We need a fixture that cuts coiled wire to length and bends each piece into a D-ring. It goes into the wire straightening machines we supply to lashing and harness makers, who still bend these rings by hand. The wire is soft mild steel, 6.5 mm, up to 350 MPa in shear, and it carries mill scale. The ring should come out about 90 x 120 mm outside, give or take 3, with a joint no more than 6 mm open, because they weld it shut. We want 8 rings a minute with nobody at the fixture, so a cut piece must never lie loose. Keep a third of the cutting force in hand for blunt edges.

The machine brings the straightener, feeder, valves, controls and interlocked guard. Wire comes in from the right, and the feeder can be set 35 to 60 mm above the stand. A gripper lifts the ring straight up. There is shop air at 6 bar, and a power pack with 40 l/min of oil at 60 bar on G1/2 hoses. The stand holds the fixture from below with four M12 screws on 600 x 580 mm. The space under the guard is 1250 mm wide, 950 deep and 130 high. Keep it under 220 kg dry for the hoist. Greasing once a shift is fine, and customers must be able to regrind the cutting edges.

We'll build 12 a year and I'd like each to cost us about €9,000, bought parts included. We're a small toolroom, so there's no money for patterns or dies, and two fitters put the whole thing together with hand tools.

---

## What the wire asks for

Shearing takes π/4 x 6.5² x 350 = 11.6 kN. With a third in hand that is 15.5 kN. Pressing the bow to shape at the end of the wrap needs an estimated 15 kN, and folding an end 2 to 4 kN. Eight rings a minute leave 7.5 s per cycle, feeding and lifting off included.

## Air or oil under a 130 mm ceiling

| Drive | Size for 15.5 kN | Result |
|---|---|---|
| Air, 6 bar | 181 mm bore, so 200 | taller than the guard space |
| Oil, 60 bar, 50 bore | gives 11.8 kN | no reserve for the cut |
| Oil, 60 bar, 63 bore | gives 18.7 kN | head 90 mm square, chosen |

All four cylinders are 63/28, although the folding pair could be smaller. One bore means one seal kit, one foot pattern and one rod thread, which helps the cost. The price is that a jammed fold can see 18.7 kN. Ports face sideways, so hoses add no height.

## Bending a D without letting go of the wire

| Question | Option | Verdict |
|---|---|---|
| Forming | rotary head, one bend after another | several bends per ring and a costly drive |
| | U slide wraps, two side slides fold | three straight strokes, chosen |
| Cutter drive | fixed to the U slide | over the 120 mm wrap its tip would run 32 mm into a rear rail |
| | own 50 mm cylinder | stops 38 mm short of the rail, chosen |
| Folding slides | wait outside the swinging wire ends | about 75 mm further out and 75 mm more stroke per side: 1400 mm wide |
| | lifted by extra cylinders | two more drives to buy |
| | wire passes underneath | no extra drive, chosen |

The wire is fed 0.5 mm above the tool plate, between the U slide's horns and a fixed mandrel. After 11 mm the horns bow it by 0.5 mm. Over a 106 mm span that grips with 48 x 210,000 x 87.6 x 0.5 / 106³, at most about 370 N, as soft wire begins to yield. Only then does the cutter shear. It stays forward, so the blank remains sprung against the mandrel. The U slide wraps on, seats after 120.4 mm and stays as a clamp while the side slides fold the ends.

## Getting the ends past the side slides

Each rear rail has an 8 mm high bridge for the 6.5 mm wire. Its wall slants 36° along the path of the wire's tip. The side slide behind it rocks on the tool plate's edge: the wire runs up a ramp in its sole, lifts the nose and passes under, and the slide's weight drops it. When the stroke begins, the full-height tail runs under the rail lips and holds the slide flat.

## Springback and blank length

The mandrel's nose is R34 and bends the bow through a full 180°. Its crown is lowered 2 mm to R55, so the wire arches over it and the notch presses it back; the crown then springs the legs inward. The notch stands 6.9 mm off the mandrel. That is 0.4 more than the wire, so the flanks cannot wedge.

Neutral length: bow 105.66 + flanks 148.21 + flat 74.86 + π x 6.5 − corners 5.23 − held gap 2 = 341.9 mm. This places the cutting block's face 171.2 mm right of centre, which centres the joint.

## Shearing square and keeping the edge

The cutting gap is 0.4 mm, 6% of the wire. An estimated 3.5 kN pushes the cutter off the block, 34 mm ahead of its guide, which puts about 4.6 kN on the guide's front end. A hooked keel under the blade runs in a bronze channel, and the channel's lip meets it at the wire's height. The keel's front end is the cutting tooth. After a regrind the block moves up along a cross key, by up to 1 mm.

## Carrying 18.7 kN in 220 kg

The base is 880 x 650 x 20, 90 kg. Ten millimetres more would bring the fixture from 185 to 230 kg. One 40 mm plate in place of base and tool plate would weigh 180 kg, and the cylinders add 37. So a smaller 20 mm tool plate sits on the base, only where tools run.

Thrust enters the base through a 16 mm key under each head. The rod is 45 mm above the base, so the push also loads each front foot screw with about 8.3 kN. The mandrel's round dowel carries 18,700 / 113 = 165 MPa in shear. A diamond pin gives direction only.

## Pieces for twelve a year

No piece needs a pattern or die.

| Piece | Material | Process | What it asks of the shape |
|---|---|---|---|
| Base plate | S235 | flame-cut, stress-relieved, milled | plain rectangle |
| Tool plate | C45 | flame-cut, milled, ground | R3 inside corners |
| Mandrel | O1 | milled, hardened, ground, wire-cut | constant outline |
| U slide | 42CrMo4 | milled, hardened short of the tail, ground, wire-cut | open notch |
| Side slides | 42CrMo4 | milled, hardened short of the tail, ground | rounded pocket roots |
| Six rails | O1 | milled, hardened, ground | relief under the lip |
| Couplers, rod nut | C45 | milled, tapped | few set-ups |
| Cutter | O1 | milled, blade and keel hardened, ground | ground faces open at the ends |
| Cutting block | D2 | milled, hardened, ground | flat cutting face |
| Cutter guide | CuAl10 | milled | straight channel |

Bought: ISO 6020-2 cylinders (one 150 mm stroke, three 50), keys, dowels, diamond pin, screws and five grease nipples. The nipples feed grooves under the slides and in the cutter guide.

## Fitting it with hand tools

1. Pin and screw the mandrel to the tool plate. Centre the slides on it with gauge pins and set the rails to them with a feeler. Ream the dowel holes through the rails, then take the rails off.
2. Screw the cutter guide to the base. Add the tool plate, keys and cutting block.
3. Lay in the slides, then screw and dowel the rails over them.
4. Slide in the cutter with its rod nut. Lower the cylinders on their keys and connect the rods.
5. Set the cutting gap. Once the first rings have a centred joint, take the cutter out again and dowel the guide.

Couplers and rod nut float 0.5 mm each way, so small errors of line put no side load on the rod glands.

## Check against the brief

| Target | Verdict |
|---|---|
| Ring 90 x 120 ± 3 | 89 x 119 expected; to be tested with real wire |
| Joint up to 6 mm | 4 expected; to be tested |
| 8 rings a minute | strokes take about 4 s of 7.5; to be tested with feed and gripper |
| Never loose | gripped before the cut; pinch switch setting to be tested |
| A third of cutting force in hand | met: 1.6 times, about 1.5 after guide friction |
| 1250 x 950 x 130 | met: 1100 x 858 x 110 |
| Under 220 kg dry | met: 185 kg, calculated |
| Feed height 35 to 60 | met: wire centre at 43.75 |
| Stand screws, G1/2 hoses | met: four M12 threads on 600 x 580, two G1/2 ports per cylinder |
| Ring lifted straight up | the way up is clear; the force is to be tested |
| 40 l/min | met: both side slides at 100 mm/s take 37.4 |
| Greasing once a shift | five nipples; whether one greasing lasts that long is to be tested |
| Regrinding | met: tooth and block face can be ground |
| Mill scale | can be blown out from under the side slides; how soon it builds up is to be tested |
| €9,000 | not costed; parts and hours must be added up before release; served by one cylinder bore, plate and bar stock, and no dies |

Weak spots:
- There is no ejector. Lifting the ring off should take 100 to 200 N, but perhaps 900 N if its legs still grip the mandrel's corners. The gripper's pull has yet to be asked; if it's less, the fixture needs an ejector.
- The U slide's guided length falls from 161 to 70 mm at full wrap, because the rails must end behind the wire. It would jam only under a load 70 / (2 x 0.15) = 233 mm off centre; the horns press at 53.
- The base bends by an estimated 0.3 mm under the wrap. Whether the U slide then binds, with 0.05 mm under its lips, must be worked out; if so, the base needs stiffening.
- There is no end gauge, so blank length depends on the feeder. The joint allows it 2 mm either way at most; I still need its accuracy from you.
- A jam on the return stroke at the full 15 kN may bend the coupler screws. This stays open: they must be made stronger, or your valves must limit the return pressure.

design.py (build123d, millimetres) builds the pieces and their assembly, and ends with product, the parts list, where each made piece names the folder of its shop programs. Its other words: bodies: what moves as one, the first standing still; joins: how the copies of a body hold; joints: a tree, each at 0 in the pose drawn; holds_by: the pair that keeps a setting, or hand, or load; loose: taken away before the rest moves; stops: copies that meet at the end of a range; order: each copy with the way it comes from, and how far; show: about six seconds of the product at work; stands: false if it is held, hung or bolted down; mounted: what a wall, door or bench holds; prop: only held or worked on; part_of: the larger machine; yearly: how many are made in a year; spec: the ratings, loads, sizes and flows of such a product; aside: pushed off its place meanwhile; drives: what moves each axis; tools: tool points with their payload; tolerances: datums, sizes and fits that matter, by piece. Part 1 of 2:

FILE: design.py
"""Wire cut-off and D-ring bending fixture: four tie-rod cylinders work a cutter, a U slide and two side slides round a mandrel.

The wire is fed along the tool plate. The U slide's horns pinch it against the mandrel, and the cutter shears it and stays out, so the blank
is never loose. The U slide wraps it, sets its crown and stays as a clamp. Meanwhile the blank's ends swing in under the rear rails
and the side slides, whose noses lift over them and drop behind them. The side slides then fold the ends along the mandrel's flat.
"""

import math

from build123d import *


# Wire
WIRE_D = 6.5
FEED_ROOM = 0.5  # between the fed wire and the mandrel's crown
FEED_LIFT = 0.5
PINCH = 0.5  # by which the horns bow the wire before the cut, for a grip of 400 N
WIRE_ROOM = 6.9  # between the mandrel and the U slide's notch, so that only the crown seats and the flanks cannot wedge
FOLD_ROOM = 6.7  # between the mandrel and the side slides; less would draw the ring so tight that it sticks
HEADROOM = 8  # where the blank's ends swing under a rail
RING_GAP = 4  # as released
SPRINGBACK = 1  # at the end of each leg
NEUTRAL_FIBRE = 0.43  # in the ring's two corners, as a share of the wire's diameter

# Screws and dowels, by their diameter
PITCH = {6: 1, 8: 1.25, 10: 1.5, 12: 1.75}
TAP_DRILL = {6: 5, 8: 6.8, 10: 8.5, 12: 10.2}
CLEARANCE = {6: 6.6, 8: 9, 10: 11, 12: 13.5}  # ISO 273 medium
COUNTERBORE = {8: (15, 9), 10: (18, 11), 12: (20, 13)}  # diameter, depth
SCREW_HEAD = {8: (13, 6), 10: (16, 8), 12: (18, 10)}  # ISO 4762: diameter, socket
SCREW_L = {8: 20, 10: 25, 12: 40}
LOW_HEAD = (7, 8)  # DIN 7984 M12: height, socket
DOWEL_L = {6: 40, 8: 24, 10: 30, 12: 40}  # ISO 8734
DOWEL_OVER = 0.012  # m6
DOWEL_UNDER = 0.02  # a stock undersize reamer for the hole that keeps the dowel
DOWEL_SLIP = 0.04  # in the upper piece, which so goes on and comes off by hand
DOWEL_IN = 12  # in a blind hole
KNOCK_OUT_D = 5  # under a dowel, for the air and for a drift
REAM_STOCK = 0.2
DOWEL_REAMED, DOWEL_DRILLED = 0.5, 1.5  # past the end of the dowel
KEY_SIZES = {8: (7, 40), 16: (10, 63)}  # DIN 6885 A, by its width: height, length
KEY_SEAT = {8: 4, 16: 6}  # deep, in the base
KEYWAY = {8: 3.3, 16: 4.3}  # deep, in the piece above
DRILL_POINT = 118
ROOT_R = 0.5  # in the grooves and counterbores of hardened pieces

# Base plate
BASE_L = 880
BASE_W = 650
BASE_T = 20
STAND_PITCH = (600, 580)  # four threads: eye bolts DIN 580 lift the fixture by them, then the stand's screws hold it from below
STAND_SCREW = 12
ACCESS_D = 16  # the mandrel's screws come out through the base

# Mandrel
MANDREL_Y = -86  # centre of the nose
MANDREL_R = 34
MANDREL_L = 74  # from that centre to the flat face
MANDREL_H = 20
MANDREL_CORNER_R = 3.5
WRAP_ANGLE = 180  # the round nose overbends the bow, against springback
CROWN_DROP = 2  # the wire arches over the lowered crown; the notch presses it back, and it then springs the legs inward
CROWN_R, CROWN_BLEND_R = 55, 10
FLANK_R = 800  # the flanks are 0.9 hollow and bend the legs back to their slant
MANDREL_SCREW = 8
MANDREL_SCREWS = [(0, 14), (-21, -54), (21, -54)]  # from below
MANDREL_DOWEL, MANDREL_DOWEL_L = 12, 32  # they stand on the base
MANDREL_DOWELS = [(0, -8), (0, -54)]  # a round pin takes the thrust, a diamond pin gives the direction
DIAMOND_LAND, DIAMOND_ACROSS = 3, 10  # the width of its two lands, and of its head between the relieved corners
DIAMOND_UNDER = 0.012  # g6

# Slides
SLIDE_T = 20
SLIDE_PLAY = 0.06  # in width
LIP_PLAY = 0.05  # under the lips
U_W = 204
U_BACK = 129  # from the centre of the notch
U_TIP = 71
HORN_X = 63  # where the 45 degree relief meets the tip
HORN_R = 10
WRAP_TRAVEL = 120  # until notch and nose are concentric
MEET_TRAVEL = 114  # until the horns meet the sprung legs of a finished ring
SIDE_L = 229
SIDE_W = 60
SIDE_NOSE_X = 51
SIDE_NOSE_R = 8

# The blank's ends swing through the place where the side slides wait. At home each slide can therefore rock on the tool plate's edge:
# the wire runs along a ramp in the sole, lifts the nose with 10 N and passes under it. As the stroke begins, the full-height tail
# runs under the rails' lips and forces the slide flat; the coupler pushes above the wire and keeps the nose down
TOE_L, HEEL_AT = 10, 165  # behind the nose; the slide lies on toe and heel
RELIEF_AT, SOLE_RELIEF = 20, 1  # between them, so that grease cannot stick it down
RAMP_END, ARCH_END = 68, 92  # behind the nose
ARCH_H, ARCH_W, ARCH_R = 8.5, 38, 10  # open at the rear side, where the wire comes in and scale is blown out
REBATES = {-1: 7.5, 1: 6.5}  # deep, under the front and the rear rail's lip
REBATE_W, REBATE_R = 10.5, 4.5
REBATE_OVERRUN = 2  # past both ends of the lip
REBATE_ANGLE = 20  # up to the tail

# Greasing: with the rods home, a nipple feeds the grooves under a slide through a channel and a riser in the tool plate,
# and flutes or grooves in the slide's flanks lead the grease on to the rails' walls and lips
NIPPLE, NIPPLE_THREAD_L = 6, 5.5  # DIN 71412 M6
NIPPLE_FORMS = {"A": (0, 7, 3, 3, 0), "B": (45, 9, 8, 4.5, 5)}  # lean, across flats, height of the hexagon, height of the knee, neck
NIPPLE_CONE = [(3, 0), (2.45, 1.4), (2.45, 2.8), (3.25, 3.8), (3.25, 4.9), (1.6, 7.5), (0, 7.5)]
NIPPLE_BORE = 2.5
NIPPLE_TAPPED = 8
RISER_D = 3
RISER_OVERRUN = 2  # of the channel
GROOVE_W = 4
GROOVE_DEPTH = 1
FLUTE_R = 10
U_FEED_X = 94
U_FEED_Y = 133  # the right nipple, which is reached under the cutter
U_RUNGS = (-22, 25, 70, 115)
U_RUNG_END = 56
SIDE_FEED_Y = 18
SIDE_RUNG = 175  # behind the nose
FLANK_GROOVE_ENDS = {-1: (30, 190), 1: (110, 190)}  # behind the nose: in the front flank, which takes the wiping load, and in the rear one
FLANK_GROOVE_Z = 6

# Rails
RAIL_W = 50
RAIL_H = 35
RAIL_CHAMFER = 2
RAIL_HOLE_EDGE = 20  # from the outer face and from the ends
MAIN_RAIL_L = 200
FRONT_RAIL_L = 200
REAR_RAIL_L = 150
MAIN_LIP = 12
SIDE_LIP = 10
RELIEF_R = 1  # grinding relief under the lip
RAIL_SCREW = 12
RAIL_DOWEL = 12

# Bridge: the blank's end swings under the inner end of each rear rail, so the screw hole there is blind and takes no screw
BRIDGE_ANGLE = 36  # its wall follows the path of the wire's tip and passes through the inner dowel
BRIDGE_DOWEL = 6  # slim, to stay clear of that tip; it lies at the bottom of a hole like the others
BLIND_DEPTH = 21
MOUTH_RISE = 5  # a funnel in the rear face leads a raised end down
MOUTH_ENDS = (20, 57)  # from the middle of the rail

# Tool plate: eye bolts in the threads for the rails lift it
PLATE_L = 500
PLATE_T = 20
PLATE_FRONT = -287
PLATE_BACK = 173
STEM_W = 280
LEFT_SHOULDER = -7
RIGHT_SHOULDER = -117
PLATE_CORNER_R = 3  # inside corners
PLATE_SCREW = 10
PLATE_DOWEL = 10

# Couplers and cutter
BAR = 36  # square
SOCKET_L = 40  # the end that takes the rod
SOCKET_TAPPED, SOCKET_DRILLED = 31, 34
SOCKET_SCREW_AT = 15  # a set screw locks the rod
SET_SCREW, SET_TIP_D, SET_TIP_L = 6, 2.9, 1.4
TONGUE_L = 50
TONGUE_HOLES = (13, 38)  # from the slide's tail
FLOAT = 0.5  # of each tool on its rod, each way, so that it puts no side load on the gland
ROCK_ROOM = 1.2  # under the tongue and under the heads of its shoulder screws
COUPLER_SCREW, COUPLER_THREAD_L = 8, 13  # ISO 7379
SHOULDER_D, SHOULDER_L = 10, 10
SHOULDER_HEAD = (16, 7, 5)  # diameter, height, socket
SHOULDER_NECK = (6.25, 2.8)  # diameter, length
TONGUE_COUNTERBORE = 18
CUTTER_L = 200
BLADE_W = 22
BLADE_ROOT_R = 1.5
RUN_OUT_L, RUN_OUT_DEPTH, RUN_OUT_R = 60, 0.5, 5  # for the wheel that grinds the blade's side
KEEL_AT = 50  # a keel under the blade runs in the guide; its faces are open at both ends, and its front end cuts
KEEL_W, KEEL_H = 13, 12
HOOK_W, HOOK_H = 5, 5.5  # the keel's foot, under the guide's lip
TOOTH_BACK = 7  # behind the blade's tip
TOOTH_RAKE = 3  # the edge next to the block leads
TIP_RELIEF = 2  # under the tip, which passes over the wire, and round the tooth's root, for the wheel
ROD_NUT_AT = 18.5  # the rod's end pushes the cutter; a nut that floats in a pocket in the shank's side draws it back
ROD_NUT_L, ROD_NUT_H, ROD_NUT_R = 16, 27, 5.5
CUTTER_HEAD_Y = 193
CUT_GAP = 0.4

# Cutting block: a cross key takes the cut; along it the block is set to the gap with a feeler, anew after each regrind
BLOCK_L = 113
BLOCK_W = 30
BLOCK_H = 43
BLOCK_SCREW = 12
BLOCK_SCREW_L = 45
BLOCK_SCREWS = [(0, -30), (0, 30)]
BLOCK_COUNTERBORE = 15  # deep
BLOCK_SHIFT = 1  # each way, on its screws
BLOCK_KEY, BLOCK_KEY_AT = 8, 45
WIRE_HOLE = 6.8
WIRE_FUNNEL, FUNNEL_ANGLE = 12, 60  # on the feed side

# Cutter guide: the edge of its lip takes the side thrust at the wire's height, and the lip holds the cutter's tail down.
# It is set by the first rings, which centres the joint, and then dowelled
GUIDE_Y = 44
GUIDE_L = 120
GUIDE_SIDES = (-25.5, 11)  # from the rod's axis
GUIDE_NOSE_L, GUIDE_NOSE_SIDE, GUIDE_NOSE_R = 30, 3, 7  # the narrow end, beside the cutting block
GUIDE_SCREW, GUIDE_SCREW_L = 8, 25
GUIDE_SCREWS = [(-7, -36), (-7, 36)]
GUIDE_DOWEL = 8
GUIDE_DOWELS = [(-4.5, -51), (-4.5, 51)]
GUIDE_ROOM = 0.5  # under the blade and beside the hook
KEEL_PLAY = 0.1  # in width and under the lip
GUIDE_FEED_X, GUIDE_GROOVE_L = -5, 52  # the grease groove in its floor
GUIDE_NIPPLE_AT = (0, 9)  # along and up

# Bought tie-rod cylinders, ISO 6020-2, 63/28; along z, with the head's front face on z = 0 and y up
BORE = 63
ROD_D = 28
LONG_STROKE = 150
SHORT_STROKE = 50
WORK_BAR = 60  # oil; air at 6 bar would not shear the wire
RATED_BAR = 160
SQUARE = 90
HEAD_L = 59
CAP_L = 37
PISTON_L = 38  # the tube shows for this and the stroke
FOOT_W = 160
FOOT_H = 26
FOOT_SPAN = 124
FOOT_PITCH = 38
FOOT_SCREW = 12  # its low head clears the fitting in the port above it
FOOT_KEY, FOOT_KEY_AT = 16, 33  # behind the front face
TUBE_D = 73
TIE_D = 12
TIE_SQUARE = 64.3
TIE_OUT = 14  # behind the cap
NUT_AF, NUT_H = 18, 10.8  # ISO 4032 M12
GLAND_D = 42
GLAND_OUT = 13
WIPER_D, WIPER_SUNK = 31, 2
PORT_D, PORT_PITCH, PORT_DRILL, PORT_L = 20.96, 1.814, 19, 14.5  # ISO 228 G1/2
PORT_DRILLED = 17.5
HEAD_PORT_AT = 39
HEAD_PORT_UP = 8
CAP_PORT_AT = 22
PASSAGE_D, PASSAGE_L = 10, 36  # from port to chamber
CHAMBER_D, CHAMBER_L = 38, 28  # in head and cap
ROD_PLAY = 0.1
ROD_OUT = 32  # shoulder ahead of the head
ROD_THREAD, ROD_PITCH, ROD_THREAD_L = 20, 1.5, 28
NECK_D = 26
NECK_L = 7
NECK_TAPER = 2
ROD_FLATS = 22
UNDERCUT_L, UNDERCUT_DEPTH = 3, 1.15  # the thread's relief
THREAD_LEAD = 1
EDGE = 0.5

# Sizes that follow
BED_Z = BASE_T + PLATE_T
AXIS_Z = BASE_T + SQUARE / 2
PLATE_DOWEL_IN = DOWEL_L[PLATE_DOWEL] / 2
CROWN_Y = MANDREL_R - CROWN_DROP  # from the centre of the nose
CROWN_CENTRE = CROWN_R - CROWN_Y
WIRE_Y = MANDREL_Y + CROWN_Y + FEED_ROOM + WIRE_D / 2
WIRE_Z = BED_Z + FEED_LIFT + WIRE_D / 2
NOTCH_Y = CROWN_Y + WIRE_ROOM
U_Y = MANDREL_Y + WRAP_TRAVEL
SIDE_Y = MANDREL_Y - MANDREL_L - FOLD_ROOM - SIDE_W / 2
PINCH_TRAVEL = WRAP_TRAVEL - U_TIP - CROWN_Y - WIRE_D + PINCH
SEAT_TRAVEL = WRAP_TRAVEL + WIRE_ROOM - WIRE_D
SIDE_FLANK = (SIDE_W - SLIDE_PLAY) / 2
ROCK_AT = PLATE_L / 2 - SIDE_NOSE_X  # behind the nose
ROCK_LIFT = round(math.degrees(WIRE_D / (ROCK_AT - TOE_L)), 2)  # as the wire passes under the toe
ROCK_SWING = round(math.degrees((REBATES[-1] + LIP_PLAY) / ROCK_AT), 2)  # until the nose meets the front rail's lip
MOUTH_DEPTH = MOUTH_RISE / math.tan(math.radians(FUNNEL_ANGLE / 2))
BRIDGE_DOWEL_SUNK = RAIL_H + PLATE_T - DOWEL_L[BRIDGE_DOWEL]
SIDE_RAIL_SPAN = SIDE_W / 2 - SIDE_LIP + RAIL_W  # from the slide's axis to a rail's outer face
MAIN_HEAD_Y = U_Y + U_BACK + SOCKET_L + ROD_OUT
SIDE_HEAD_X = SIDE_NOSE_X + SIDE_L + SOCKET_L + ROD_OUT
STEP_Z = BED_Z + SLIDE_T + ROCK_ROOM - AXIS_Z  # the underside of a coupler's tongue
TONGUE_HOLE = SHOULDER_D + 2 * FLOAT
TONGUE_SUNK = BAR / 2 - STEP_Z - SHOULDER_L + 2 * ROCK_ROOM
SOCKET_WALL = (BAR - ROD_THREAD) // 2
BLADE_FACE = BLADE_W - BAR / 2
KEEL_SIDE = BLADE_FACE - KEEL_W
KEEL_SOLE = -BAR / 2 - KEEL_H
TOOTH_AT = CUTTER_L - TOOTH_BACK
POCKET_AT = ROD_NUT_AT - ROD_NUT_L / 2 - FLOAT
ROD_NUT_W = (ROD_NUT_H + BAR) / 2
GUIDE_H = AXIS_Z - BAR / 2 - GUIDE_ROOM - BASE_T
GUIDE_FLOOR = AXIS_Z + KEEL_SOLE - BASE_T
GUIDE_LIP = GUIDE_FLOOR + HOOK_H + KEEL_PLAY
GUIDE_WALLS = (KEEL_SIDE - KEEL_PLAY / 2, BLADE_FACE + KEEL_PLAY / 2)
GUIDE_UNDERCUT = KEEL_SIDE - HOOK_W - GUIDE_ROOM

# The blank is as long as the ring's neutral fibre, less the gap while the tools hold it. It lies centred, and so places the cutter.
KNEE_Y = (CROWN_R**2 - MANDREL_R**2 - CROWN_CENTRE**2) / (2 * CROWN_CENTRE)  # where crown and nose meet
BOW_L = 2 * (CROWN_R * math.acos((KNEE_Y + CROWN_CENTRE) / CROWN_R) + MANDREL_R * math.asin(KNEE_Y / MANDREL_R))
FLANK_SLANT = math.asin(MANDREL_L / FLANK_R)
FLAT_L = 2 * (MANDREL_R + FLANK_R * (1 - math.cos(FLANK_SLANT)))
FOLD = math.pi / 2 + FLANK_SLANT
FOLD_DEDUCTION = MANDREL_CORNER_R * (2 * math.tan(FOLD / 2) - FOLD) + FOLD * (0.5 - NEUTRAL_FIBRE) * WIRE_D
HELD_GAP = RING_GAP - 2 * SPRINGBACK
BLANK_L = round(BOW_L + 2 * FLANK_R * FLANK_SLANT + FLAT_L + math.pi * WIRE_D - 2 * FOLD_DEDUCTION - HELD_GAP, 1)
CUTTER_X = round((BLANK_L - CUT_GAP) / 2 - BLADE_FACE, 1)

# Places that follow
BLOCK_X = CUTTER_X + BLADE_FACE + CUT_GAP + BLOCK_W / 2
BLOCK_HOLE = BLOCK_SCREW + 2 * BLOCK_SHIFT
BLOCK_SUNK_D = SCREW_HEAD[BLOCK_SCREW][0] + 2 * (BLOCK_SHIFT + ROOT_R)
U_GROOVES = [((side * x0, y0), (side * x1, y1)) for side in (-1, 1)
             for x0, y0, x1, y1 in ((U_FEED_X, U_RUNGS[0], U_FEED_X, U_RUNGS[-1]), *((U_RUNG_END, y, U_W / 2 + GROOVE_W, y) for y in U_RUNGS))]
U_FLUTES = [(side * (U_W / 2 - GROOVE_DEPTH + FLUTE_R), y) for side in (-1, 1) for y in U_RUNGS]
SIDE_GROOVE = [(-SIDE_RUNG, side * (SIDE_W / 2 + GROOVE_W)) for side in (-1, 1)]
FLANK_GROOVES = {side: [[(-SIDE_RUNG, -GROOVE_W), (-SIDE_RUNG, FLANK_GROOVE_Z)], [(-x, FLANK_GROOVE_Z) for x in ends]] for side, ends in FLANK_GROOVE_ENDS.items()}
GUIDE_GROOVE = [(GUIDE_FEED_X, end * GUIDE_GROOVE_L / 2) for end in (-1, 1)]
PLATE_CORNERS = [(-PLATE_L / 2, PLATE_FRONT), (PLATE_L / 2, PLATE_FRONT), (PLATE_L / 2, RIGHT_SHOULDER), (STEM_W / 2, RIGHT_SHOULDER),
                 (STEM_W / 2, PLATE_BACK), (-STEM_W / 2, PLATE_BACK), (-STEM_W / 2, LEFT_SHOULDER), (-PLATE_L / 2, LEFT_SHOULDER)]
FOOT_HOLES = [(side * FOOT_SPAN / 2, (HEAD_L + k * FOOT_PITCH) / 2) for k in (-1, 1) for side in (-1, 1)]  # across, and behind the front face
PLATE_SCREWS = [(side * x, y) for side in (-1, 1) for x, y in ((72, 135), (72, 25), (120, SIDE_Y), (210, SIDE_Y))]  # under the slides
PLATE_DOWELS = [(-150, SIDE_Y), (150, SIDE_Y)]
TIES = [(x * TIE_SQUARE / 2, y * TIE_SQUARE / 2) for x in (-1, 1) for y in (-1, 1)]

# The four stations (wrap, cut, left close, right close): on the rod's axis at the head's front face, x along the stroke
STATIONS = [
    Location((0, MAIN_HEAD_Y, AXIS_Z), -90),
    Location((CUTTER_X, CUTTER_HEAD_Y, AXIS_Z), -90),
    Location((-SIDE_HEAD_X, SIDE_Y, AXIS_Z), 0),
    Location((SIDE_HEAD_X, SIDE_Y, AXIS_Z), 180),
]
CYLINDERS = [station * Plane.YZ.location for station in STATIONS]
STROKES = [LONG_STROKE, SHORT_STROKE, SHORT_STROKE, SHORT_STROKE]
FEET = [station * Pos(-back, across, -SQUARE / 2) for station in STATIONS for across, back in FOOT_HOLES]
KEYS = {FOOT_KEY: [station * Location((-FOOT_KEY_AT, 0, -SQUARE / 2 - KEY_SEAT[FOOT_KEY]), 90) for station in STATIONS],
        BLOCK_KEY: [Pos(BLOCK_X + (KEY_SIZES[BLOCK_KEY][1] - BLOCK_W) / 2, WIRE_Y + BLOCK_KEY_AT, BASE_T - KEY_SEAT[BLOCK_KEY])]}

# The rails: at the middle of the outer face's lower edge, y toward the slide
MAIN_RAILS = [Location((side * STEM_W / 2, PLATE_BACK - MAIN_RAIL_L / 2, BED_Z), side * 90) for side in (-1, 1)]
FRONT_RAILS = [Location((side * (PLATE_L - FRONT_RAIL_L) / 2, SIDE_Y - SIDE_RAIL_SPAN, BED_Z), 0) for side in (-1, 1)]
REAR_RAILS = [Location((side * (PLATE_L - REAR_RAIL_L) / 2, SIDE_Y + SIDE_RAIL_SPAN, BED_Z), 180) for side in (-1, 1)]

# The grease nipples' seats on the tool plate and the cutter guide, z outward, and how far in the risers stand
PLATE_NIPPLES = [Location((-U_FEED_X, PLATE_BACK, PLATE_T / 2), (-90, 0, 0)), Location((STEM_W / 2, U_FEED_Y, PLATE_T / 2), (0, 90, 0)),
                 *[Location((side * PLATE_L / 2, SIDE_Y + SIDE_FEED_Y, PLATE_T / 2), (0, side * 90, 90)) for side in (-1, 1)]]
RISERS_AT = [PLATE_BACK - U_Y - U_RUNGS[-1], STEM_W / 2 - U_FEED_X, *2 * [PLATE_L / 2 - SIDE_NOSE_X - SIDE_RUNG]]
PLATE_RISERS = [Pos((place * Pos(0, 0, -at)).position) for place, at in zip(PLATE_NIPPLES, RISERS_AT)]
GUIDE_NIPPLE = Location((GUIDE_SIDES[1], *GUIDE_NIPPLE_AT), (0, 90, 0))

# The set screws' tips on the rod's thread, z outward: under a coupler, and in the free side of the rod nut
COUPLER_LOCK, NUT_LOCK = [Location((x, 0, 0), (turn, 0, 0)) * Pos(0, 0, ROD_THREAD / 2) for x, turn in ((SOCKET_SCREW_AT, 180), (0, -90))]

UP = (Align.CENTER, Align.CENTER, Align.MIN)
DOWN = (Align.CENTER, Align.CENTER, Align.MAX)


def rail_screws(length):
    return [(k * (length / 2 - RAIL_HOLE_EDGE), RAIL_HOLE_EDGE) for k in (-1, 0, 1)]


def rail_dowels(length):
    return [(k * (length / 2 - RAIL_HOLE_EDGE) / 2, RAIL_HOLE_EDGE) for k in (-1, 1)]


def on_rails(pair, points):
    """Points of the right rail of a pair, and their mirror images on the left one."""
    return [place * Pos(side * x, y) for side, place in zip((-1, 1), pair) for x, y in points]


*REAR_SCREWS, BLIND_AT = rail_screws(REAR_RAIL_L)
*REAR_DOWELS, BRIDGE_AT = rail_dowels(REAR_RAIL_L)
RAIL_SCREWS = on_rails(MAIN_RAILS, rail_screws(MAIN_RAIL_L)) + on_rails(FRONT_RAILS, rail_screws(FRONT_RAIL_L)) + on_rails(REAR_RAILS, REAR_SCREWS)
RAIL_DOWELS = on_rails(MAIN_RAILS, rail_dowels(MAIN_RAIL_L)) + on_rails(FRONT_RAILS, rail_dowels(FRONT_RAIL_L)) + on_rails(REAR_RAILS, REAR_DOWELS)
BRIDGE_DOWELS = on_rails(REAR_RAILS, [BRIDGE_AT])


def underneath(points, x0=0, y0=0):
    """Places on the underside of a piece, facing down."""
    return [Location((x0 + x, y0 + y, 0), (180, 0, 0)) for x, y in points]


def grip(thickness, d):
    """What is left of a plate under a sunk screw head."""
    return thickness - COUNTERBORE[d][1]


def turned(*points):
    """Half a section, as (radius, z), to revolve about z."""
    with BuildSketch(Plane.XZ) as half:
        with BuildLine():
            Polyline(*points, close=True)
        make_face()
    return half.sketch


def blind_hole(drill, drill_depth, d=None, depth=None):
    """A drilled hole with its point, along -z, tapped or reamed to d for the given depth."""
    point = drill / 2 / math.tan(math.radians(DRILL_POINT / 2))
    with BuildPart() as hole:
        revolve(turned((0, 0), (drill / 2, 0), (drill / 2, -drill_depth), (0, -drill_depth - point)), Axis.Z)
        if d:
            Cylinder(d / 2, depth, align=DOWN)
    return hole.part


def tapped_hole(d, depth):
    return blind_hole(TAP_DRILL[d], depth + 2 * PITCH[d], d, depth)


def thread_depth(thickness, d):
    """Of the blind thread for a screw that is sunk in a plate."""
    return SCREW_L[d] - grip(thickness, d) + 2 * PITCH[d]


def grease_channel(riser_at):
    return blind_hole(TAP_DRILL[NIPPLE], riser_at + RISER_OVERRUN, NIPPLE, NIPPLE_TAPPED)


def pocket(outline, depth):
    """In a sole on z = 0, with rounded roots."""
    with BuildPart() as room:
        extrude(outline, amount=depth)
        fillet(room.edges().group_by(Axis.Z)[-1], ROOT_R)
    return room.part


def groove(ends, width=GROOVE_W, depth=GROOVE_DEPTH):
    with BuildSketch() as slot:
        SlotCenterPoint((Vector(ends[0]) + Vector(ends[1])) / 2, ends[1], width)
    return pocket(slot.sketch, depth)


def dowel_hole(d):
    return blind_hole(d - REAM_STOCK, DOWEL_IN + DOWEL_DRILLED, d + DOWEL_SLIP, DOWEL_IN + DOWEL_REAMED)


def port():
    with BuildPart() as hole:
        add(blind_hole(PORT_DRILL, PORT_DRILLED, PORT_D, PORT_L))
        Cylinder(PASSAGE_D / 2, PASSAGE_L, align=DOWN)
    return hole.part


def counterbore(d):
    """Sizes of the hole for a sunk socket screw."""
    return CLEARANCE[d] / 2, COUNTERBORE[d][0] / 2, COUNTERBORE[d][1]


def rounded_hole(radius, depth):
    with BuildPart() as hole:
        Cylinder(radius, depth, align=DOWN)
        fillet(hole.edges().sort_by(Axis.Z)[0], ROOT_R)
    return hole.part


def rounded_counterbore(radius, head_radius, depth, through):
    with BuildPart() as hole:
        add(rounded_hole(head_radius, depth))
        Cylinder(radius, through, align=DOWN)
    return hole.part


def on_nose(radius, angle):
    return Vector(0, radius).rotate(Axis.Z, angle)


def d_shape(room, length, wrap=WRAP_ANGLE):
    """The mandrel's crown, round nose and flanks, with the given room round them."""
    nose, crown = MANDREL_R + room, CROWN_R + room
    start, centre = on_nose(nose, -wrap / 2), on_nose(MANDREL_R + FLANK_R, -wrap / 2)
    knee = on_nose(nose, -math.degrees(math.acos((crown**2 - nose**2 - CROWN_CENTRE**2) / (2 * CROWN_CENTRE * nose))))
    half = centre.X - math.sqrt((FLANK_R - room) ** 2 - (centre.Y + length) ** 2)
    with BuildSketch() as shape:
        with BuildLine():
            RadiusArc(knee, start, nose)
            RadiusArc(start, (half, -length), room - FLANK_R)
            mirror(about=Plane.YZ)
            RadiusArc((-knee.X, knee.Y), knee, crown)
            Line((-half, -length), (half, -length))
        make_face()
        fillet(shape.vertices().group_by(Axis.Y)[-1], CROWN_BLEND_R + room)
    return shape.sketch


# Plates and tools


def make_base_plate():
    with BuildPart() as base:
        Box(BASE_L, BASE_W, BASE_T, align=UP)
        with Locations(*FEET):
            Hole(FOOT_SCREW / 2)
        for width, places in KEYS.items():
            with BuildSketch(*places):
                SlotOverall(KEY_SIZES[width][1], width)
            extrude(amount=KEY_SEAT[width], mode=Mode.SUBTRACT)
        with Locations(*PLATE_SCREWS):
            Hole(PLATE_SCREW / 2)
        with Locations((BLOCK_X, WIRE_Y)), Locations(*BLOCK_SCREWS):
            Hole(BLOCK_SCREW / 2)
        with Locations((CUTTER_X, GUIDE_Y, BASE_T)), Locations(*GUIDE_DOWELS):
            add(blind_hole(GUIDE_DOWEL - DOWEL_UNDER, DOWEL_IN + DOWEL_REAMED), mode=Mode.SUBTRACT)
            Hole(KNOCK_OUT_D / 2)
        with Locations((0, 0, BASE_T)), Locations(*PLATE_DOWELS):
            add(blind_hole(PLATE_DOWEL - DOWEL_UNDER, PLATE_DOWEL_IN + DOWEL_REAMED), mode=Mode.SUBTRACT)
        with Locations(*PLATE_DOWELS, *RAIL_DOWELS, *BRIDGE_DOWELS):
            Hole(KNOCK_OUT_D / 2)
        with Locations(*underneath(MANDREL_SCREWS, y0=MANDREL_Y)):
            Hole(ACCESS_D / 2)
        with Locations(*underneath(GUIDE_SCREWS, CUTTER_X, GUIDE_Y)):
            CounterBoreHole(*counterbore(GUIDE_SCREW))
        with GridLocations(*STAND_PITCH, 2, 2):
            Hole(STAND_SCREW / 2)
    return base.part


def make_tool_plate():
    with BuildPart() as plate:
        with BuildSketch() as outline:
            Polygon(*PLATE_CORNERS, align=None)
            fillet(outline.vertices().filter_by(lambda v: abs(v.X) < PLATE_L / 2 and v.Y < PLATE_BACK), PLATE_CORNER_R)
        extrude(amount=PLATE_T)
        with Locations(*RAIL_SCREWS):
            Hole(RAIL_SCREW / 2)
        with Locations(*RAIL_DOWELS):
            Hole((RAIL_DOWEL - DOWEL_UNDER) / 2)
        with Locations(*BRIDGE_DOWELS):
            Hole((BRIDGE_DOWEL - DOWEL_UNDER) / 2)
        with Locations((0, 0, PLATE_T)), Locations(*PLATE_SCREWS):
            CounterBoreHole(*counterbore(PLATE_SCREW))
        with Locations(*PLATE_DOWELS):
            Hole((PLATE_DOWEL + DOWEL_SLIP) / 2)
        with Locations(*underneath(MANDREL_SCREWS, y0=MANDREL_Y)):
            CounterBoreHole(*counterbore(MANDREL_SCREW))
        with Locations((0, MANDREL_Y)), Locations(*MANDREL_DOWELS):
            Hole((MANDREL_DOWEL - DOWEL_UNDER) / 2)
        for place, riser_at in zip(PLATE_NIPPLES, RISERS_AT):
            with Locations(place):
                add(grease_channel(riser_at), mode=Mode.SUBTRACT)
        with Locations(*PLATE_RISERS):
            Cylinder(RISER_D / 2, PLATE_T, align=UP, mode=Mode.SUBTRACT)
    return plate.part


def mandrel_outline(wrap=WRAP_ANGLE):
    with BuildSketch() as outline:
        add(d_shape(0, MANDREL_L, wrap))
        fillet(outline.vertices().group_by(Axis.Y)[0], MANDREL_CORNER_R)
    return outline.sketch


def make_mandrel():
    with BuildPart() as mandrel:
        extrude(mandrel_outline(), amount=MANDREL_H)
        with Locations(*underneath(MANDREL_SCREWS)):
            add(tapped_hole(MANDREL_SCREW, thread_depth(PLATE_T, MANDREL_SCREW)), mode=Mode.SUBTRACT)
        with Locations(*underneath(MANDREL_DOWELS)):
            add(dowel_hole(MANDREL_DOWEL), mode=Mode.SUBTRACT)
    return mandrel.part


def u_outline(width, room=WIRE_ROOM):
    half = width / 2
    shoulder = half - HORN_X - U_TIP
    with BuildSketch() as outline:
        Polygon((-HORN_X, -U_TIP), (HORN_X, -U_TIP), (half, shoulder), (half, U_BACK), (-half, U_BACK), (-half, shoulder), align=None)
        add(d_shape(room, U_TIP), mode=Mode.SUBTRACT)
        fillet(outline.vertices().group_by(Axis.Y)[0], HORN_R)
    return outline.sketch


def make_u_slide():
    with BuildPart() as slide:
        extrude(u_outline(U_W - SLIDE_PLAY), amount=SLIDE_T)
        with Locations(*[(0, U_BACK - at) for at in TONGUE_HOLES]):
            Hole(COUPLER_SCREW / 2)
        for ends in U_GROOVES:
            add(groove(ends), mode=Mode.SUBTRACT)
        with Locations(*U_FLUTES):
            Hole(FLUTE_R)
    return slide.part


def side_outline():
    with BuildSketch() as outline:
        Rectangle(SIDE_L, 2 * SIDE_FLANK, align=(Align.MAX, Align.CENTER))
        fillet(outline.vertices().group_by(Axis.X)[-1].sort_by(Axis.Y)[-1], SIDE_NOSE_R)
    return outline.sketch


def arch_outline():
    """Seen from the side: the ramp behind the toe, and the room for the wire's end."""
    under = ARCH_R - ARCH_H
    with BuildSketch() as outline:
        Polygon((under * (RAMP_END - TOE_L) / ARCH_H - TOE_L, -under), (-RAMP_END, ARCH_H), (-ARCH_END, ARCH_H), (-ARCH_END, -ARCH_R), align=None)
        fillet(outline.vertices().group_by(Axis.Y)[-1], ARCH_R)
    return outline.sketch


def rebate_outline(side):
    """Seen from the side: the room under a rail's lip."""
    depth, run = REBATES[side], 1 / math.tan(math.radians(REBATE_ANGLE))
    start, knee = (REAR_RAIL_L if side > 0 else FRONT_RAIL_L + REBATE_R) + REBATE_OVERRUN - ROCK_AT, -ROCK_AT - REBATE_OVERRUN
    with BuildSketch() as outline, Locations((0, SLIDE_T)):
        Polygon((start, -depth), (start, 1), (knee - run, 1), (knee + depth * run, -depth), align=None)
        fillet(outline.vertices().group_by(Axis.Y)[0], REBATE_R)
    return outline.sketch


def in_flank(room, side):
    """Stands a pocket in a side slide's rear flank (1) or front flank (-1)."""
    rear = Plane.XZ.offset(-SIDE_FLANK) * room
    return rear if side > 0 else rear.mirror(Plane.XZ)


def make_left_slide():
    with BuildSketch() as relief, Locations((-RELIEF_AT, 0)):
        Rectangle(HEEL_AT - RELIEF_AT, 2 * SIDE_W, align=(Align.MAX, Align.CENTER))
    with BuildPart() as slide:
        extrude(side_outline(), amount=SLIDE_T)
        add(pocket(relief.sketch, SOLE_RELIEF), mode=Mode.SUBTRACT)
        add(in_flank(pocket(arch_outline(), ARCH_W), 1), mode=Mode.SUBTRACT)
        with Locations(*[(at - SIDE_L, 0) for at in TONGUE_HOLES]):
            Hole(COUPLER_SCREW / 2)
        add(groove(SIDE_GROOVE), mode=Mode.SUBTRACT)
        for side in (-1, 1):
            for room in (pocket(rebate_outline(side), REBATE_W), *map(groove, FLANK_GROOVES[side])):
                add(in_flank(room, side), mode=Mode.SUBTRACT)
    return slide.part


def make_right_slide():
    with BuildPart() as slide:
        mirror(make_left_slide(), about=Plane.YZ)
    return slide.part


def rail(length, lip, screws, dowels):
    wall, way = RAIL_W - lip, SLIDE_T + LIP_PLAY
    with BuildPart() as bar:
        Box(length, RAIL_W, RAIL_H, align=(Align.CENTER, Align.MIN, Align.MIN))
        with Locations((0, wall, way)):
            Box(length, lip, way, align=(Align.CENTER, Align.MIN, Align.MAX), mode=Mode.SUBTRACT)
            chamfer(bar.edges().filter_by(Axis.Z), RAIL_CHAMFER)
            Cylinder(RELIEF_R, length, rotation=(0, 90, 0), mode=Mode.SUBTRACT)
        with Locations((0, 0, RAIL_H)), Locations(*screws):
            add(rounded_counterbore(*counterbore(RAIL_SCREW), RAIL_H), mode=Mode.SUBTRACT)
        with Locations(*dowels):
            Hole((RAIL_DOWEL + DOWEL_SLIP) / 2)
    return bar.part


def make_main_rail():
    return rail(MAIN_RAIL_L, MAIN_LIP, rail_screws(MAIN_RAIL_L), rail_dowels(MAIN_RAIL_L))


def make_front_rail():
    return rail(FRONT_RAIL_L, SIDE_LIP, rail_screws(FRONT_RAIL_L), rail_dowels(FRONT_RAIL_L))


def bridge_mouth():
    """A vee with round ends along the rear edge of the bridge's roof."""
    with BuildPart() as mouth:
        with BuildSketch(Plane.YZ.offset(MOUTH_ENDS[0])):
            Polygon((0, HEADROOM - MOUTH_RISE), (MOUTH_DEPTH, HEADROOM), (0, HEADROOM + MOUTH_RISE), align=None)
        extrude(amount=MOUTH_ENDS[1] - MOUTH_ENDS[0])
        with Locations(*[Location((x, 0, HEADROOM), (-90, 0, 0)) for x in MOUTH_ENDS]):
            Cone(MOUTH_RISE, 0, MOUTH_DEPTH, align=UP)
    return mouth.part


def make_right_rear_rail():
    with BuildPart() as bar:
        add(rail(REAR_RAIL_L, SIDE_LIP, REAR_SCREWS, REAR_DOWELS))
        with Locations((*BLIND_AT, RAIL_H)):
            for d, depth in (COUNTERBORE[RAIL_SCREW], (CLEARANCE[RAIL_SCREW], BLIND_DEPTH)):
                add(rounded_hole(d / 2, depth), mode=Mode.SUBTRACT)
        with Locations((*BRIDGE_AT, RAIL_H)):
            add(rounded_counterbore((BRIDGE_DOWEL + DOWEL_SLIP) / 2, RAIL_DOWEL / 2, BRIDGE_DOWEL_SUNK, RAIL_H), mode=Mode.SUBTRACT)
        with BuildSketch(mode=Mode.PRIVATE) as way, Locations(Location((*BRIDGE_AT, 0), -BRIDGE_ANGLE)):
            Rectangle(REAR_RAIL_L, REAR_RAIL_L, align=(Align.MIN, Align.CENTER))
        add(pocket(way.sketch, HEADROOM), mode=Mode.SUBTRACT)
        add(bridge_mouth(), mode=Mode.SUBTRACT)
    return bar.part


def make_left_rear_rail():
    with BuildPart() as bar:
        mirror(make_right_rear_rail(), about=Plane.YZ)
    return bar.part


def make_coupler():
    """Along x from the rod's shoulder. The step pushes on the slide's tail; the shoulder screws draw it back."""
    with BuildPart() as coupler:
        with BuildSketch(Plane.YZ):
            Rectangle(BAR, BAR)
        extrude(amount=SOCKET_L + TONGUE_L)
        with Locations((SOCKET_L, 0, STEP_Z)):
            Box(TONGUE_L, BAR, BAR, align=(Align.MIN, Align.CENTER, Align.MAX), mode=Mode.SUBTRACT)
        with Locations(*[(SOCKET_L + at, 0, BAR / 2) for at in TONGUE_HOLES]):
            CounterBoreHole(TONGUE_HOLE / 2, TONGUE_COUNTERBORE / 2, TONGUE_SUNK)
        with Locations(Rot(0, -90, 0)):
            add(blind_hole(ROD_THREAD - ROD_PITCH, SOCKET_DRILLED, ROD_THREAD, SOCKET_TAPPED), mode=Mode.SUBTRACT)
        with Locations(COUPLER_LOCK):
            Cylinder(SET_SCREW / 2, 2 * SOCKET_WALL, mode=Mode.SUBTRACT)
    return coupler.part


def nut_pocket_outline():
    with BuildSketch(Plane.XZ.offset(-BAR / 2)) as outline, Locations((POCKET_AT, 0)):
        RectangleRounded(ROD_THREAD_L - POCKET_AT, ROD_NUT_H + 2 * FLOAT, ROD_NUT_R, align=(Align.MIN, Align.CENTER))
    return outline.sketch


def make_cutter():
    """Along x from the rod's shoulder; the face toward +y passes the cutting block."""
    half, sunk, land = BAR / 2, BLADE_FACE - RUN_OUT_DEPTH, SOCKET_L + RUN_OUT_L
    with BuildPart() as cutter:
        with BuildSketch() as outline:
            Polygon((FLOAT, -half), (CUTTER_L, -half), (CUTTER_L, sunk), (SOCKET_L, sunk), (SOCKET_L, half), (FLOAT, half), align=None)
            fillet(outline.vertices().sort_by_distance((SOCKET_L, sunk, 0))[0], BLADE_ROOT_R)
        extrude(amount=half, both=True)
        with BuildSketch(Plane.YZ.offset(KEEL_AT)):
            with Locations((sunk, KEEL_SOLE)):
                Rectangle(KEEL_W + HOOK_W - RUN_OUT_DEPTH, KEEL_H, align=(Align.MAX, Align.MIN))
            with Locations((KEEL_SIDE, -half)):
                RectangleRounded(2 * HOOK_W, KEEL_H - HOOK_H, ROOT_R, align=Align.MAX, mode=Mode.SUBTRACT)
        extrude(amount=CUTTER_L - KEEL_AT)
        with BuildSketch(Plane.XZ.offset(-sunk)), Locations((KEEL_AT, -half)):
            Rectangle(BLADE_ROOT_R, BLADE_ROOT_R, align=Align.MAX)
            Circle(BLADE_ROOT_R, align=Align.MAX, mode=Mode.SUBTRACT)
        extrude(amount=sunk - KEEL_SIDE)
        with BuildSketch(Plane.XZ.offset(-BLADE_FACE)) as side:
            Polygon((KEEL_AT, KEEL_SOLE), (CUTTER_L, KEEL_SOLE), (CUTTER_L, half), (land, half), (land, -half), (KEEL_AT, -half), align=None)
            fillet(side.vertices().sort_by_distance((land, -half, 0))[0], RUN_OUT_R)
        extrude(amount=RUN_OUT_DEPTH)
        with BuildSketch(Location((TOOTH_AT, BLADE_FACE, TIP_RELIEF - half), -TOOTH_RAKE) * Plane.XZ.location):
            Rectangle(BAR, BAR, align=(Align.MIN, Align.MAX))
        extrude(amount=BAR, both=True, mode=Mode.SUBTRACT)
        with Locations(Location((TOOTH_AT, 0, TIP_RELIEF - half), (90, 0, 0))):
            Hole(TIP_RELIEF)
        extrude(nut_pocket_outline(), amount=ROD_NUT_W + FLOAT, mode=Mode.SUBTRACT)
        fillet(cutter.edges(Select.LAST).group_by(Axis.Y)[0], ROOT_R)
        with BuildSketch(Plane.YZ):
            Circle(ROD_THREAD / 2 + FLOAT)
        extrude(amount=ROD_NUT_AT, mode=Mode.SUBTRACT)
    return cutter.part


def rod_nut_outline():
    with BuildSketch(Plane.XZ.offset(-BAR / 2)) as outline:
        RectangleRounded(ROD_NUT_L, ROD_NUT_H, ROD_NUT_R)
    return outline.sketch


def make_rod_nut():
    with BuildPart() as nut:
        extrude(rod_nut_outline(), amount=ROD_NUT_W)
        with Locations(Plane.YZ):
            Hole(ROD_THREAD / 2)
        with Locations(NUT_LOCK):
            Cylinder(SET_SCREW / 2, 2 * SOCKET_WALL, mode=Mode.SUBTRACT)
    return nut.part


def make_cutting_block():
    with BuildPart() as block:
        Box(BLOCK_W, BLOCK_L, BLOCK_H, align=UP)
        with Locations((0, 0, BLOCK_H)), Locations(*BLOCK_SCREWS):
            add(rounded_counterbore(BLOCK_HOLE / 2, BLOCK_SUNK_D / 2, BLOCK_COUNTERBORE, BLOCK_H), mode=Mode.SUBTRACT)
        add(groove([(side * BLOCK_W, BLOCK_KEY_AT) for side in (-1, 1)], BLOCK_KEY + DOWEL_SLIP, KEYWAY[BLOCK_KEY]), mode=Mode.SUBTRACT)
        with Locations(Location((BLOCK_W / 2, 0, WIRE_Z - BASE_T), (0, 90, 0))):
            CounterSinkHole(WIRE_HOLE / 2, WIRE_FUNNEL / 2, counter_sink_angle=FUNNEL_ANGLE)
    return block.part


def guide_outline():
    (left, right), end = GUIDE_SIDES, GUIDE_L / 2
    step = GUIDE_NOSE_L - end
    with BuildSketch() as outline:
        Polygon((left, -end), (GUIDE_NOSE_SIDE, -end), (GUIDE_NOSE_SIDE, step), (right, step), (right, end), (left, end), align=None)
        fillet(outline.vertices().sort_by_distance((GUIDE_NOSE_SIDE, step, 0))[0], GUIDE_NOSE_R)
    return outline.sketch


def make_cutter_guide():
    """Its origin lies under the rod's axis. The lip's corner is nicked to clear the root of the keel."""
    left, right = GUIDE_WALLS
    with BuildPart() as guide:
        extrude(guide_outline(), amount=GUIDE_H)
        with BuildSketch(Plane.XZ):
            Polygon((GUIDE_UNDERCUT, GUIDE_FLOOR), (right, GUIDE_FLOOR), (right, GUIDE_H), (left, GUIDE_H), (left, GUIDE_LIP), (GUIDE_UNDERCUT, GUIDE_LIP), align=None)
            with Locations((left, GUIDE_LIP)):
                Rectangle(2 * ROOT_R, 2 * ROOT_R)
        extrude(amount=GUIDE_L, both=True, mode=Mode.SUBTRACT)
        for points, d in ((GUIDE_SCREWS, GUIDE_SCREW), (GUIDE_DOWELS, GUIDE_DOWEL + DOWEL_SLIP)):
            with Locations(*points):
                Cylinder(d / 2, GUIDE_FLOOR, align=UP, mode=Mode.SUBTRACT)
        with Locations(Location((0, 0, GUIDE_FLOOR), (180, 0, 0))):
            add(groove(GUIDE_GROOVE), mode=Mode.SUBTRACT)
        with Locations(GUIDE_NIPPLE):
            add(grease_channel(GUIDE_SIDES[1] - GUIDE_FEED_X), mode=Mode.SUBTRACT)
        with Locations((GUIDE_FEED_X, *GUIDE_NIPPLE_AT)):
            Cylinder(RISER_D / 2, GUIDE_FLOOR, align=UP, mode=Mode.SUBTRACT)
    return guide.part


def make_wire_ring():
    """The work, as it lies round the mandrel when the tools have let it go."""
    with BuildSketch() as middle:
        add(mandrel_outline(WRAP_ANGLE - 2 * math.degrees(SPRINGBACK / MANDREL_L)))
        offset(amount=WIRE_D / 2)
    path = middle.wire()
    with BuildPart() as ring:
        with BuildSketch(Plane(path @ 0, x_dir=(0, 0, -1), z_dir=path % 0)):
            Circle(WIRE_D / 2)
        sweep(path=path)
        with Locations((0, -MANDREL_L - WIRE_D / 2)):
            Box(RING_GAP, 2 * WIRE_D, 2 * WIRE_D, mode=Mode.SUBTRACT)
    return ring.part


# Bought cylinders: seals, cushions and the piston's magnet are left out


def tie_rod(length):
    """Along +z from the back of the cap, with its nut behind it."""
    corner = NUT_AF / math.sqrt(3)
    crown = (corner - NUT_AF / 2) * math.tan(math.radians(30))
    with BuildPart() as tie:
        with BuildSketch():
            RegularPolygon(corner, 6)
        extrude(amount=-NUT_H)
        revolve(turned((0, 0), (NUT_AF / 2 - EDGE, 0), (corner + EDGE, -crown - EDGE), (corner + EDGE, crown + EDGE - NUT_H),
                       (NUT_AF / 2 - EDGE, -NUT_H), (0, -NUT_H)), Axis.Z, mode=Mode.INTERSECT)
        with Locations((0, 0, -TIE_OUT)):
            Cylinder(TIE_D / 2, TIE_OUT + length, align=UP)
        chamfer(tie.edges().sort_by(Axis.Z)[0], THREAD_LEAD)
    return tie.part


def ports(stroke):
    """Of head and cap, z outward."""
    return [Location((-SQUARE / 2, up, -back), (0, -90, 0)) for up, back in ((HEAD_PORT_UP, HEAD_PORT_AT), (0, HEAD_L + PISTON_L + stroke + CAP_PORT_AT))]


def cylinder_case(stroke):
    tube = PISTON_L + stroke
    with BuildPart() as case:
        with BuildSketch():
            Rectangle(SQUARE, SQUARE)
            with Locations((0, (FOOT_H - SQUARE) / 2)):
                Rectangle(FOOT_W, FOOT_H)
        extrude(amount=-HEAD_L)
        with Locations((0, -SQUARE / 2, -FOOT_KEY_AT)):
            Box(FOOT_W, KEYWAY[FOOT_KEY], FOOT_KEY, align=(Align.CENTER, Align.MIN, Align.CENTER), mode=Mode.SUBTRACT)
        with Locations(Plane.XZ), Locations(*[(across, -back) for across, back in FOOT_HOLES]):
            Hole(CLEARANCE[FOOT_SCREW] / 2)
        Cylinder(GLAND_D / 2, GLAND_OUT, align=UP)
        chamfer(case.edges().sort_by(Axis.Z)[-1], EDGE)
        Cylinder(TUBE_D / 2, HEAD_L + tube, align=DOWN)
        with Locations((0, 0, -HEAD_L - tube - CAP_L)):
            Box(SQUARE, SQUARE, CAP_L, align=UP)
            with Locations(*TIES):
                add(tie_rod(CAP_L + tube))
        with Locations((0, 0, GLAND_OUT)):
            CounterBoreHole((ROD_D + ROD_PLAY) / 2, WIPER_D / 2, WIPER_SUNK, GLAND_OUT + HEAD_L)
        with Locations((0, 0, -HEAD_L - tube / 2)):
            Cylinder(BORE / 2, tube, mode=Mode.SUBTRACT)
            Cylinder(CHAMBER_D / 2, tube + 2 * CHAMBER_L, mode=Mode.SUBTRACT)
        with Locations(*ports(stroke)):
            add(port(), mode=Mode.SUBTRACT)
    return case.part


def make_long_cylinder():
    return cylinder_case(LONG_STROKE)


def make_short_cylinder():
    return cylinder_case(SHORT_STROKE)

def piston_rod(stroke):
    """The shoulder for the coupler lies on z = 0."""
    length, r = ROD_OUT + HEAD_L + stroke, ROD_THREAD / 2
    with BuildPart() as rod:
        revolve(turned((0, ROD_THREAD_L), (r - THREAD_LEAD, ROD_THREAD_L), (r, ROD_THREAD_L - THREAD_LEAD), (r, UNDERCUT_L), (r - UNDERCUT_DEPTH, UNDERCUT_L),
                       (r - UNDERCUT_DEPTH, 0), (NECK_D / 2, 0), (NECK_D / 2, -NECK_L), (ROD_D / 2, -NECK_L - NECK_TAPER), (ROD_D / 2, -length), (0, -length)), Axis.Z)
        with BuildSketch():
            Rectangle(ROD_D, ROD_D)
            Rectangle(ROD_D, ROD_FLATS, mode=Mode.SUBTRACT)
        extrude(amount=-NECK_L, mode=Mode.SUBTRACT)
        with Locations((0, 0, -length)):
            Cylinder((BORE - ROD_PLAY) / 2, PISTON_L, align=DOWN)
    return rod.part


def make_long_rod():
    return piston_rod(LONG_STROKE)


def make_short_rod():
    return piston_rod(SHORT_STROKE)


# Standard parts


def screw_head(d, height, socket):
    with BuildPart() as head:
        Cylinder(d / 2, height, align=UP)
        chamfer(head.edges().sort_by(Axis.Z)[-1], 0.06 * d)
        with BuildSketch(Plane.XY.offset(height)):
            RegularPolygon(socket / 2, 6, major_radius=False)
        extrude(amount=-0.65 * socket, mode=Mode.SUBTRACT)
    return head.part


def make_socket_screw(d, length, low=False):
    """ISO 4762, or DIN 7984 with the low head."""
    height, socket = LOW_HEAD if low else (d, SCREW_HEAD[d][1])
    with BuildPart() as screw:
        add(screw_head(SCREW_HEAD[d][0], height, socket))
        Cylinder(d / 2, length, align=DOWN)
        chamfer(screw.edges().sort_by(Axis.Z)[0], 0.6)
    return screw.part


def make_coupler_screw():
    """ISO 7379; the shoulder seats on z = 0."""
    neck_d, neck_l = SHOULDER_NECK
    with BuildPart() as screw:
        Cylinder(SHOULDER_D / 2, SHOULDER_L, align=UP)
        with Locations((0, 0, SHOULDER_L)):
            add(screw_head(*SHOULDER_HEAD))
        Cylinder(neck_d / 2, neck_l, align=DOWN)
        with Locations((0, 0, -neck_l)):
            Cylinder(COUPLER_SCREW / 2, COUPLER_THREAD_L - neck_l, align=DOWN)
        chamfer(screw.edges().sort_by(Axis.Z)[0], 0.6)
    return screw.part


def make_dowel(d, length):
    """ISO 8734, with its lead on z = 0."""
    r, lead = (d + DOWEL_OVER) / 2, d / 5
    with BuildPart() as pin:
        revolve(turned((0, 0), (r - lead * math.tan(math.radians(15)), 0), (r, lead), (r, length), (0, length)), Axis.Z)
        fillet(pin.edges().filter_by(GeomType.CIRCLE).sort_by(Axis.Z)[-1], 0.08 * d)
    return pin.part


def make_diamond_pin():
    """The shank is pressed in; the head bears on two lands, toward -x and +x."""
    shank, r = MANDREL_DOWEL_L - DOWEL_IN, (MANDREL_DOWEL - DIAMOND_UNDER) / 2
    with BuildPart() as pin:
        with BuildSketch(Plane.XY.offset(shank)):
            Polygon(*[(side * x, side * y) for side in (-1, 1) for x, y in ((r, -DIAMOND_LAND / 2), (r, DIAMOND_LAND / 2), (0, DIAMOND_ACROSS / 2))], align=None)
        extrude(amount=DOWEL_IN)
        revolve(turned((0, shank), (r, shank), (r, MANDREL_DOWEL_L - 2), (r - EDGE, MANDREL_DOWEL_L), (0, MANDREL_DOWEL_L)), Axis.Z, mode=Mode.INTERSECT)
        Cylinder((MANDREL_DOWEL + DOWEL_OVER) / 2, shank, align=UP)
        chamfer(pin.edges().sort_by(Axis.Z)[0], EDGE)
    return pin.part


def make_key(width):
    """DIN 6885 A."""
    height, length = KEY_SIZES[width]
    with BuildPart() as key:
        with BuildSketch():
            SlotOverall(length, width)
        extrude(amount=height)
        chamfer(key.faces().filter_by(Axis.Z).edges(), EDGE)
    return key.part


def make_set_screw():
    with BuildPart() as screw:
        with Locations((0, 0, SET_TIP_L)):
            Cylinder(SET_SCREW / 2, SOCKET_WALL - SET_TIP_L, align=UP)
            chamfer(screw.edges().filter_by(GeomType.CIRCLE), 0.6 * PITCH[SET_SCREW])
            Cylinder(SET_TIP_D / 2, SET_TIP_L, align=UP, mode=Mode.SUBTRACT)
        with BuildSketch(Plane.XY.offset(SOCKET_WALL)):
            RegularPolygon(SET_SCREW / 4, 6, major_radius=False)
        extrude(amount=-3.5, mode=Mode.SUBTRACT)
    return screw.part


def make_set_screw_tip():
    with BuildPart() as tip:
        Cylinder(SET_TIP_D / 2, 2 * SET_TIP_L, align=UP)
        chamfer(tip.edges().sort_by(Axis.Z)[0], 0.08 * SET_TIP_D)
    return tip.part


def make_grease_nipple(form):
    """DIN 71412, straight or angled; the gun's coupler grips the cone."""
    lean, flats, height, knee, neck = NIPPLE_FORMS[form]
    with BuildPart() as cone:
        revolve(turned((0, -1), (NIPPLE_CONE[0][0], -1), *[(r, neck + z) for r, z in NIPPLE_CONE]), Axis.Z)
    with BuildPart() as nipple:
        Cylinder(NIPPLE / 2, NIPPLE_THREAD_L, align=DOWN)
        chamfer(nipple.edges().sort_by(Axis.Z)[0], EDGE)
        with BuildSketch():
            RegularPolygon(flats / 2, 6, major_radius=False, rotation=30)
        extrude(amount=height)
        with Locations(Location((0, 0, knee), (0, lean, 0))):
            add(cone.part)
        Cylinder(NIPPLE_BORE / 2, NIPPLE_THREAD_L, align=DOWN, mode=Mode.SUBTRACT)
    return nipple.part


if __name__ == "__main__":
    couplers = [STATIONS[k] * Pos(ROD_OUT, 0, 0) for k in (0, 2, 3)]
    coupler_screws = [place * Pos(SOCKET_L + at, 0, STEP_Z - ROCK_ROOM) for place in couplers for at in TONGUE_HOLES]
    rod_nut = STATIONS[1] * Pos(ROD_OUT + ROD_NUT_AT, 0, 0)
    locks = [rod_nut * NUT_LOCK if k == 1 else station * Pos(ROD_OUT, 0, 0) * COUPLER_LOCK for k, station in enumerate(STATIONS)]
    mandrel_pins = [Location((x, MANDREL_Y + y, BED_Z + DOWEL_IN - MANDREL_DOWEL_L)) for x, y in MANDREL_DOWELS]
    nipples = [Pos(CUTTER_X, GUIDE_Y, BASE_T) * GUIDE_NIPPLE, *[Pos(0, 0, BASE_T) * place for place in PLATE_NIPPLES]]

    main_rail, front_rail, coupler, coupler_screw = make_main_rail(), make_front_rail(), make_coupler(), make_coupler_screw()
    short_cylinder, short_rod, thrust_key = make_short_cylinder(), make_short_rod(), make_key(FOOT_KEY)
    set_screw, set_screw_tip = make_set_screw(), make_set_screw_tip()
    grease_nipple, angled_nipple = make_grease_nipple("A"), make_grease_nipple("B")
    screw = {d: make_socket_screw(d, length) for d, length in SCREW_L.items()}
    dowel = {d: make_dowel(d, length) for d, length in DOWEL_L.items()}
    foot_screw = make_socket_screw(FOOT_SCREW, SCREW_L[FOOT_SCREW], low=True)
    block_screw, guide_screw = make_socket_screw(BLOCK_SCREW, BLOCK_SCREW_L), make_socket_screw(GUIDE_SCREW, GUIDE_SCREW_L)

    assembly = Compound(children=[
        Location() * make_base_plate(),  # Base plate-1
        Location((0, 0, BASE_T)) * make_tool_plate(),  # Tool plate-1
        Location((0, MANDREL_Y, BED_Z)) * make_mandrel(),  # Mandrel-1
        Location((0, U_Y, BED_Z)) * make_u_slide(),  # U slide-1
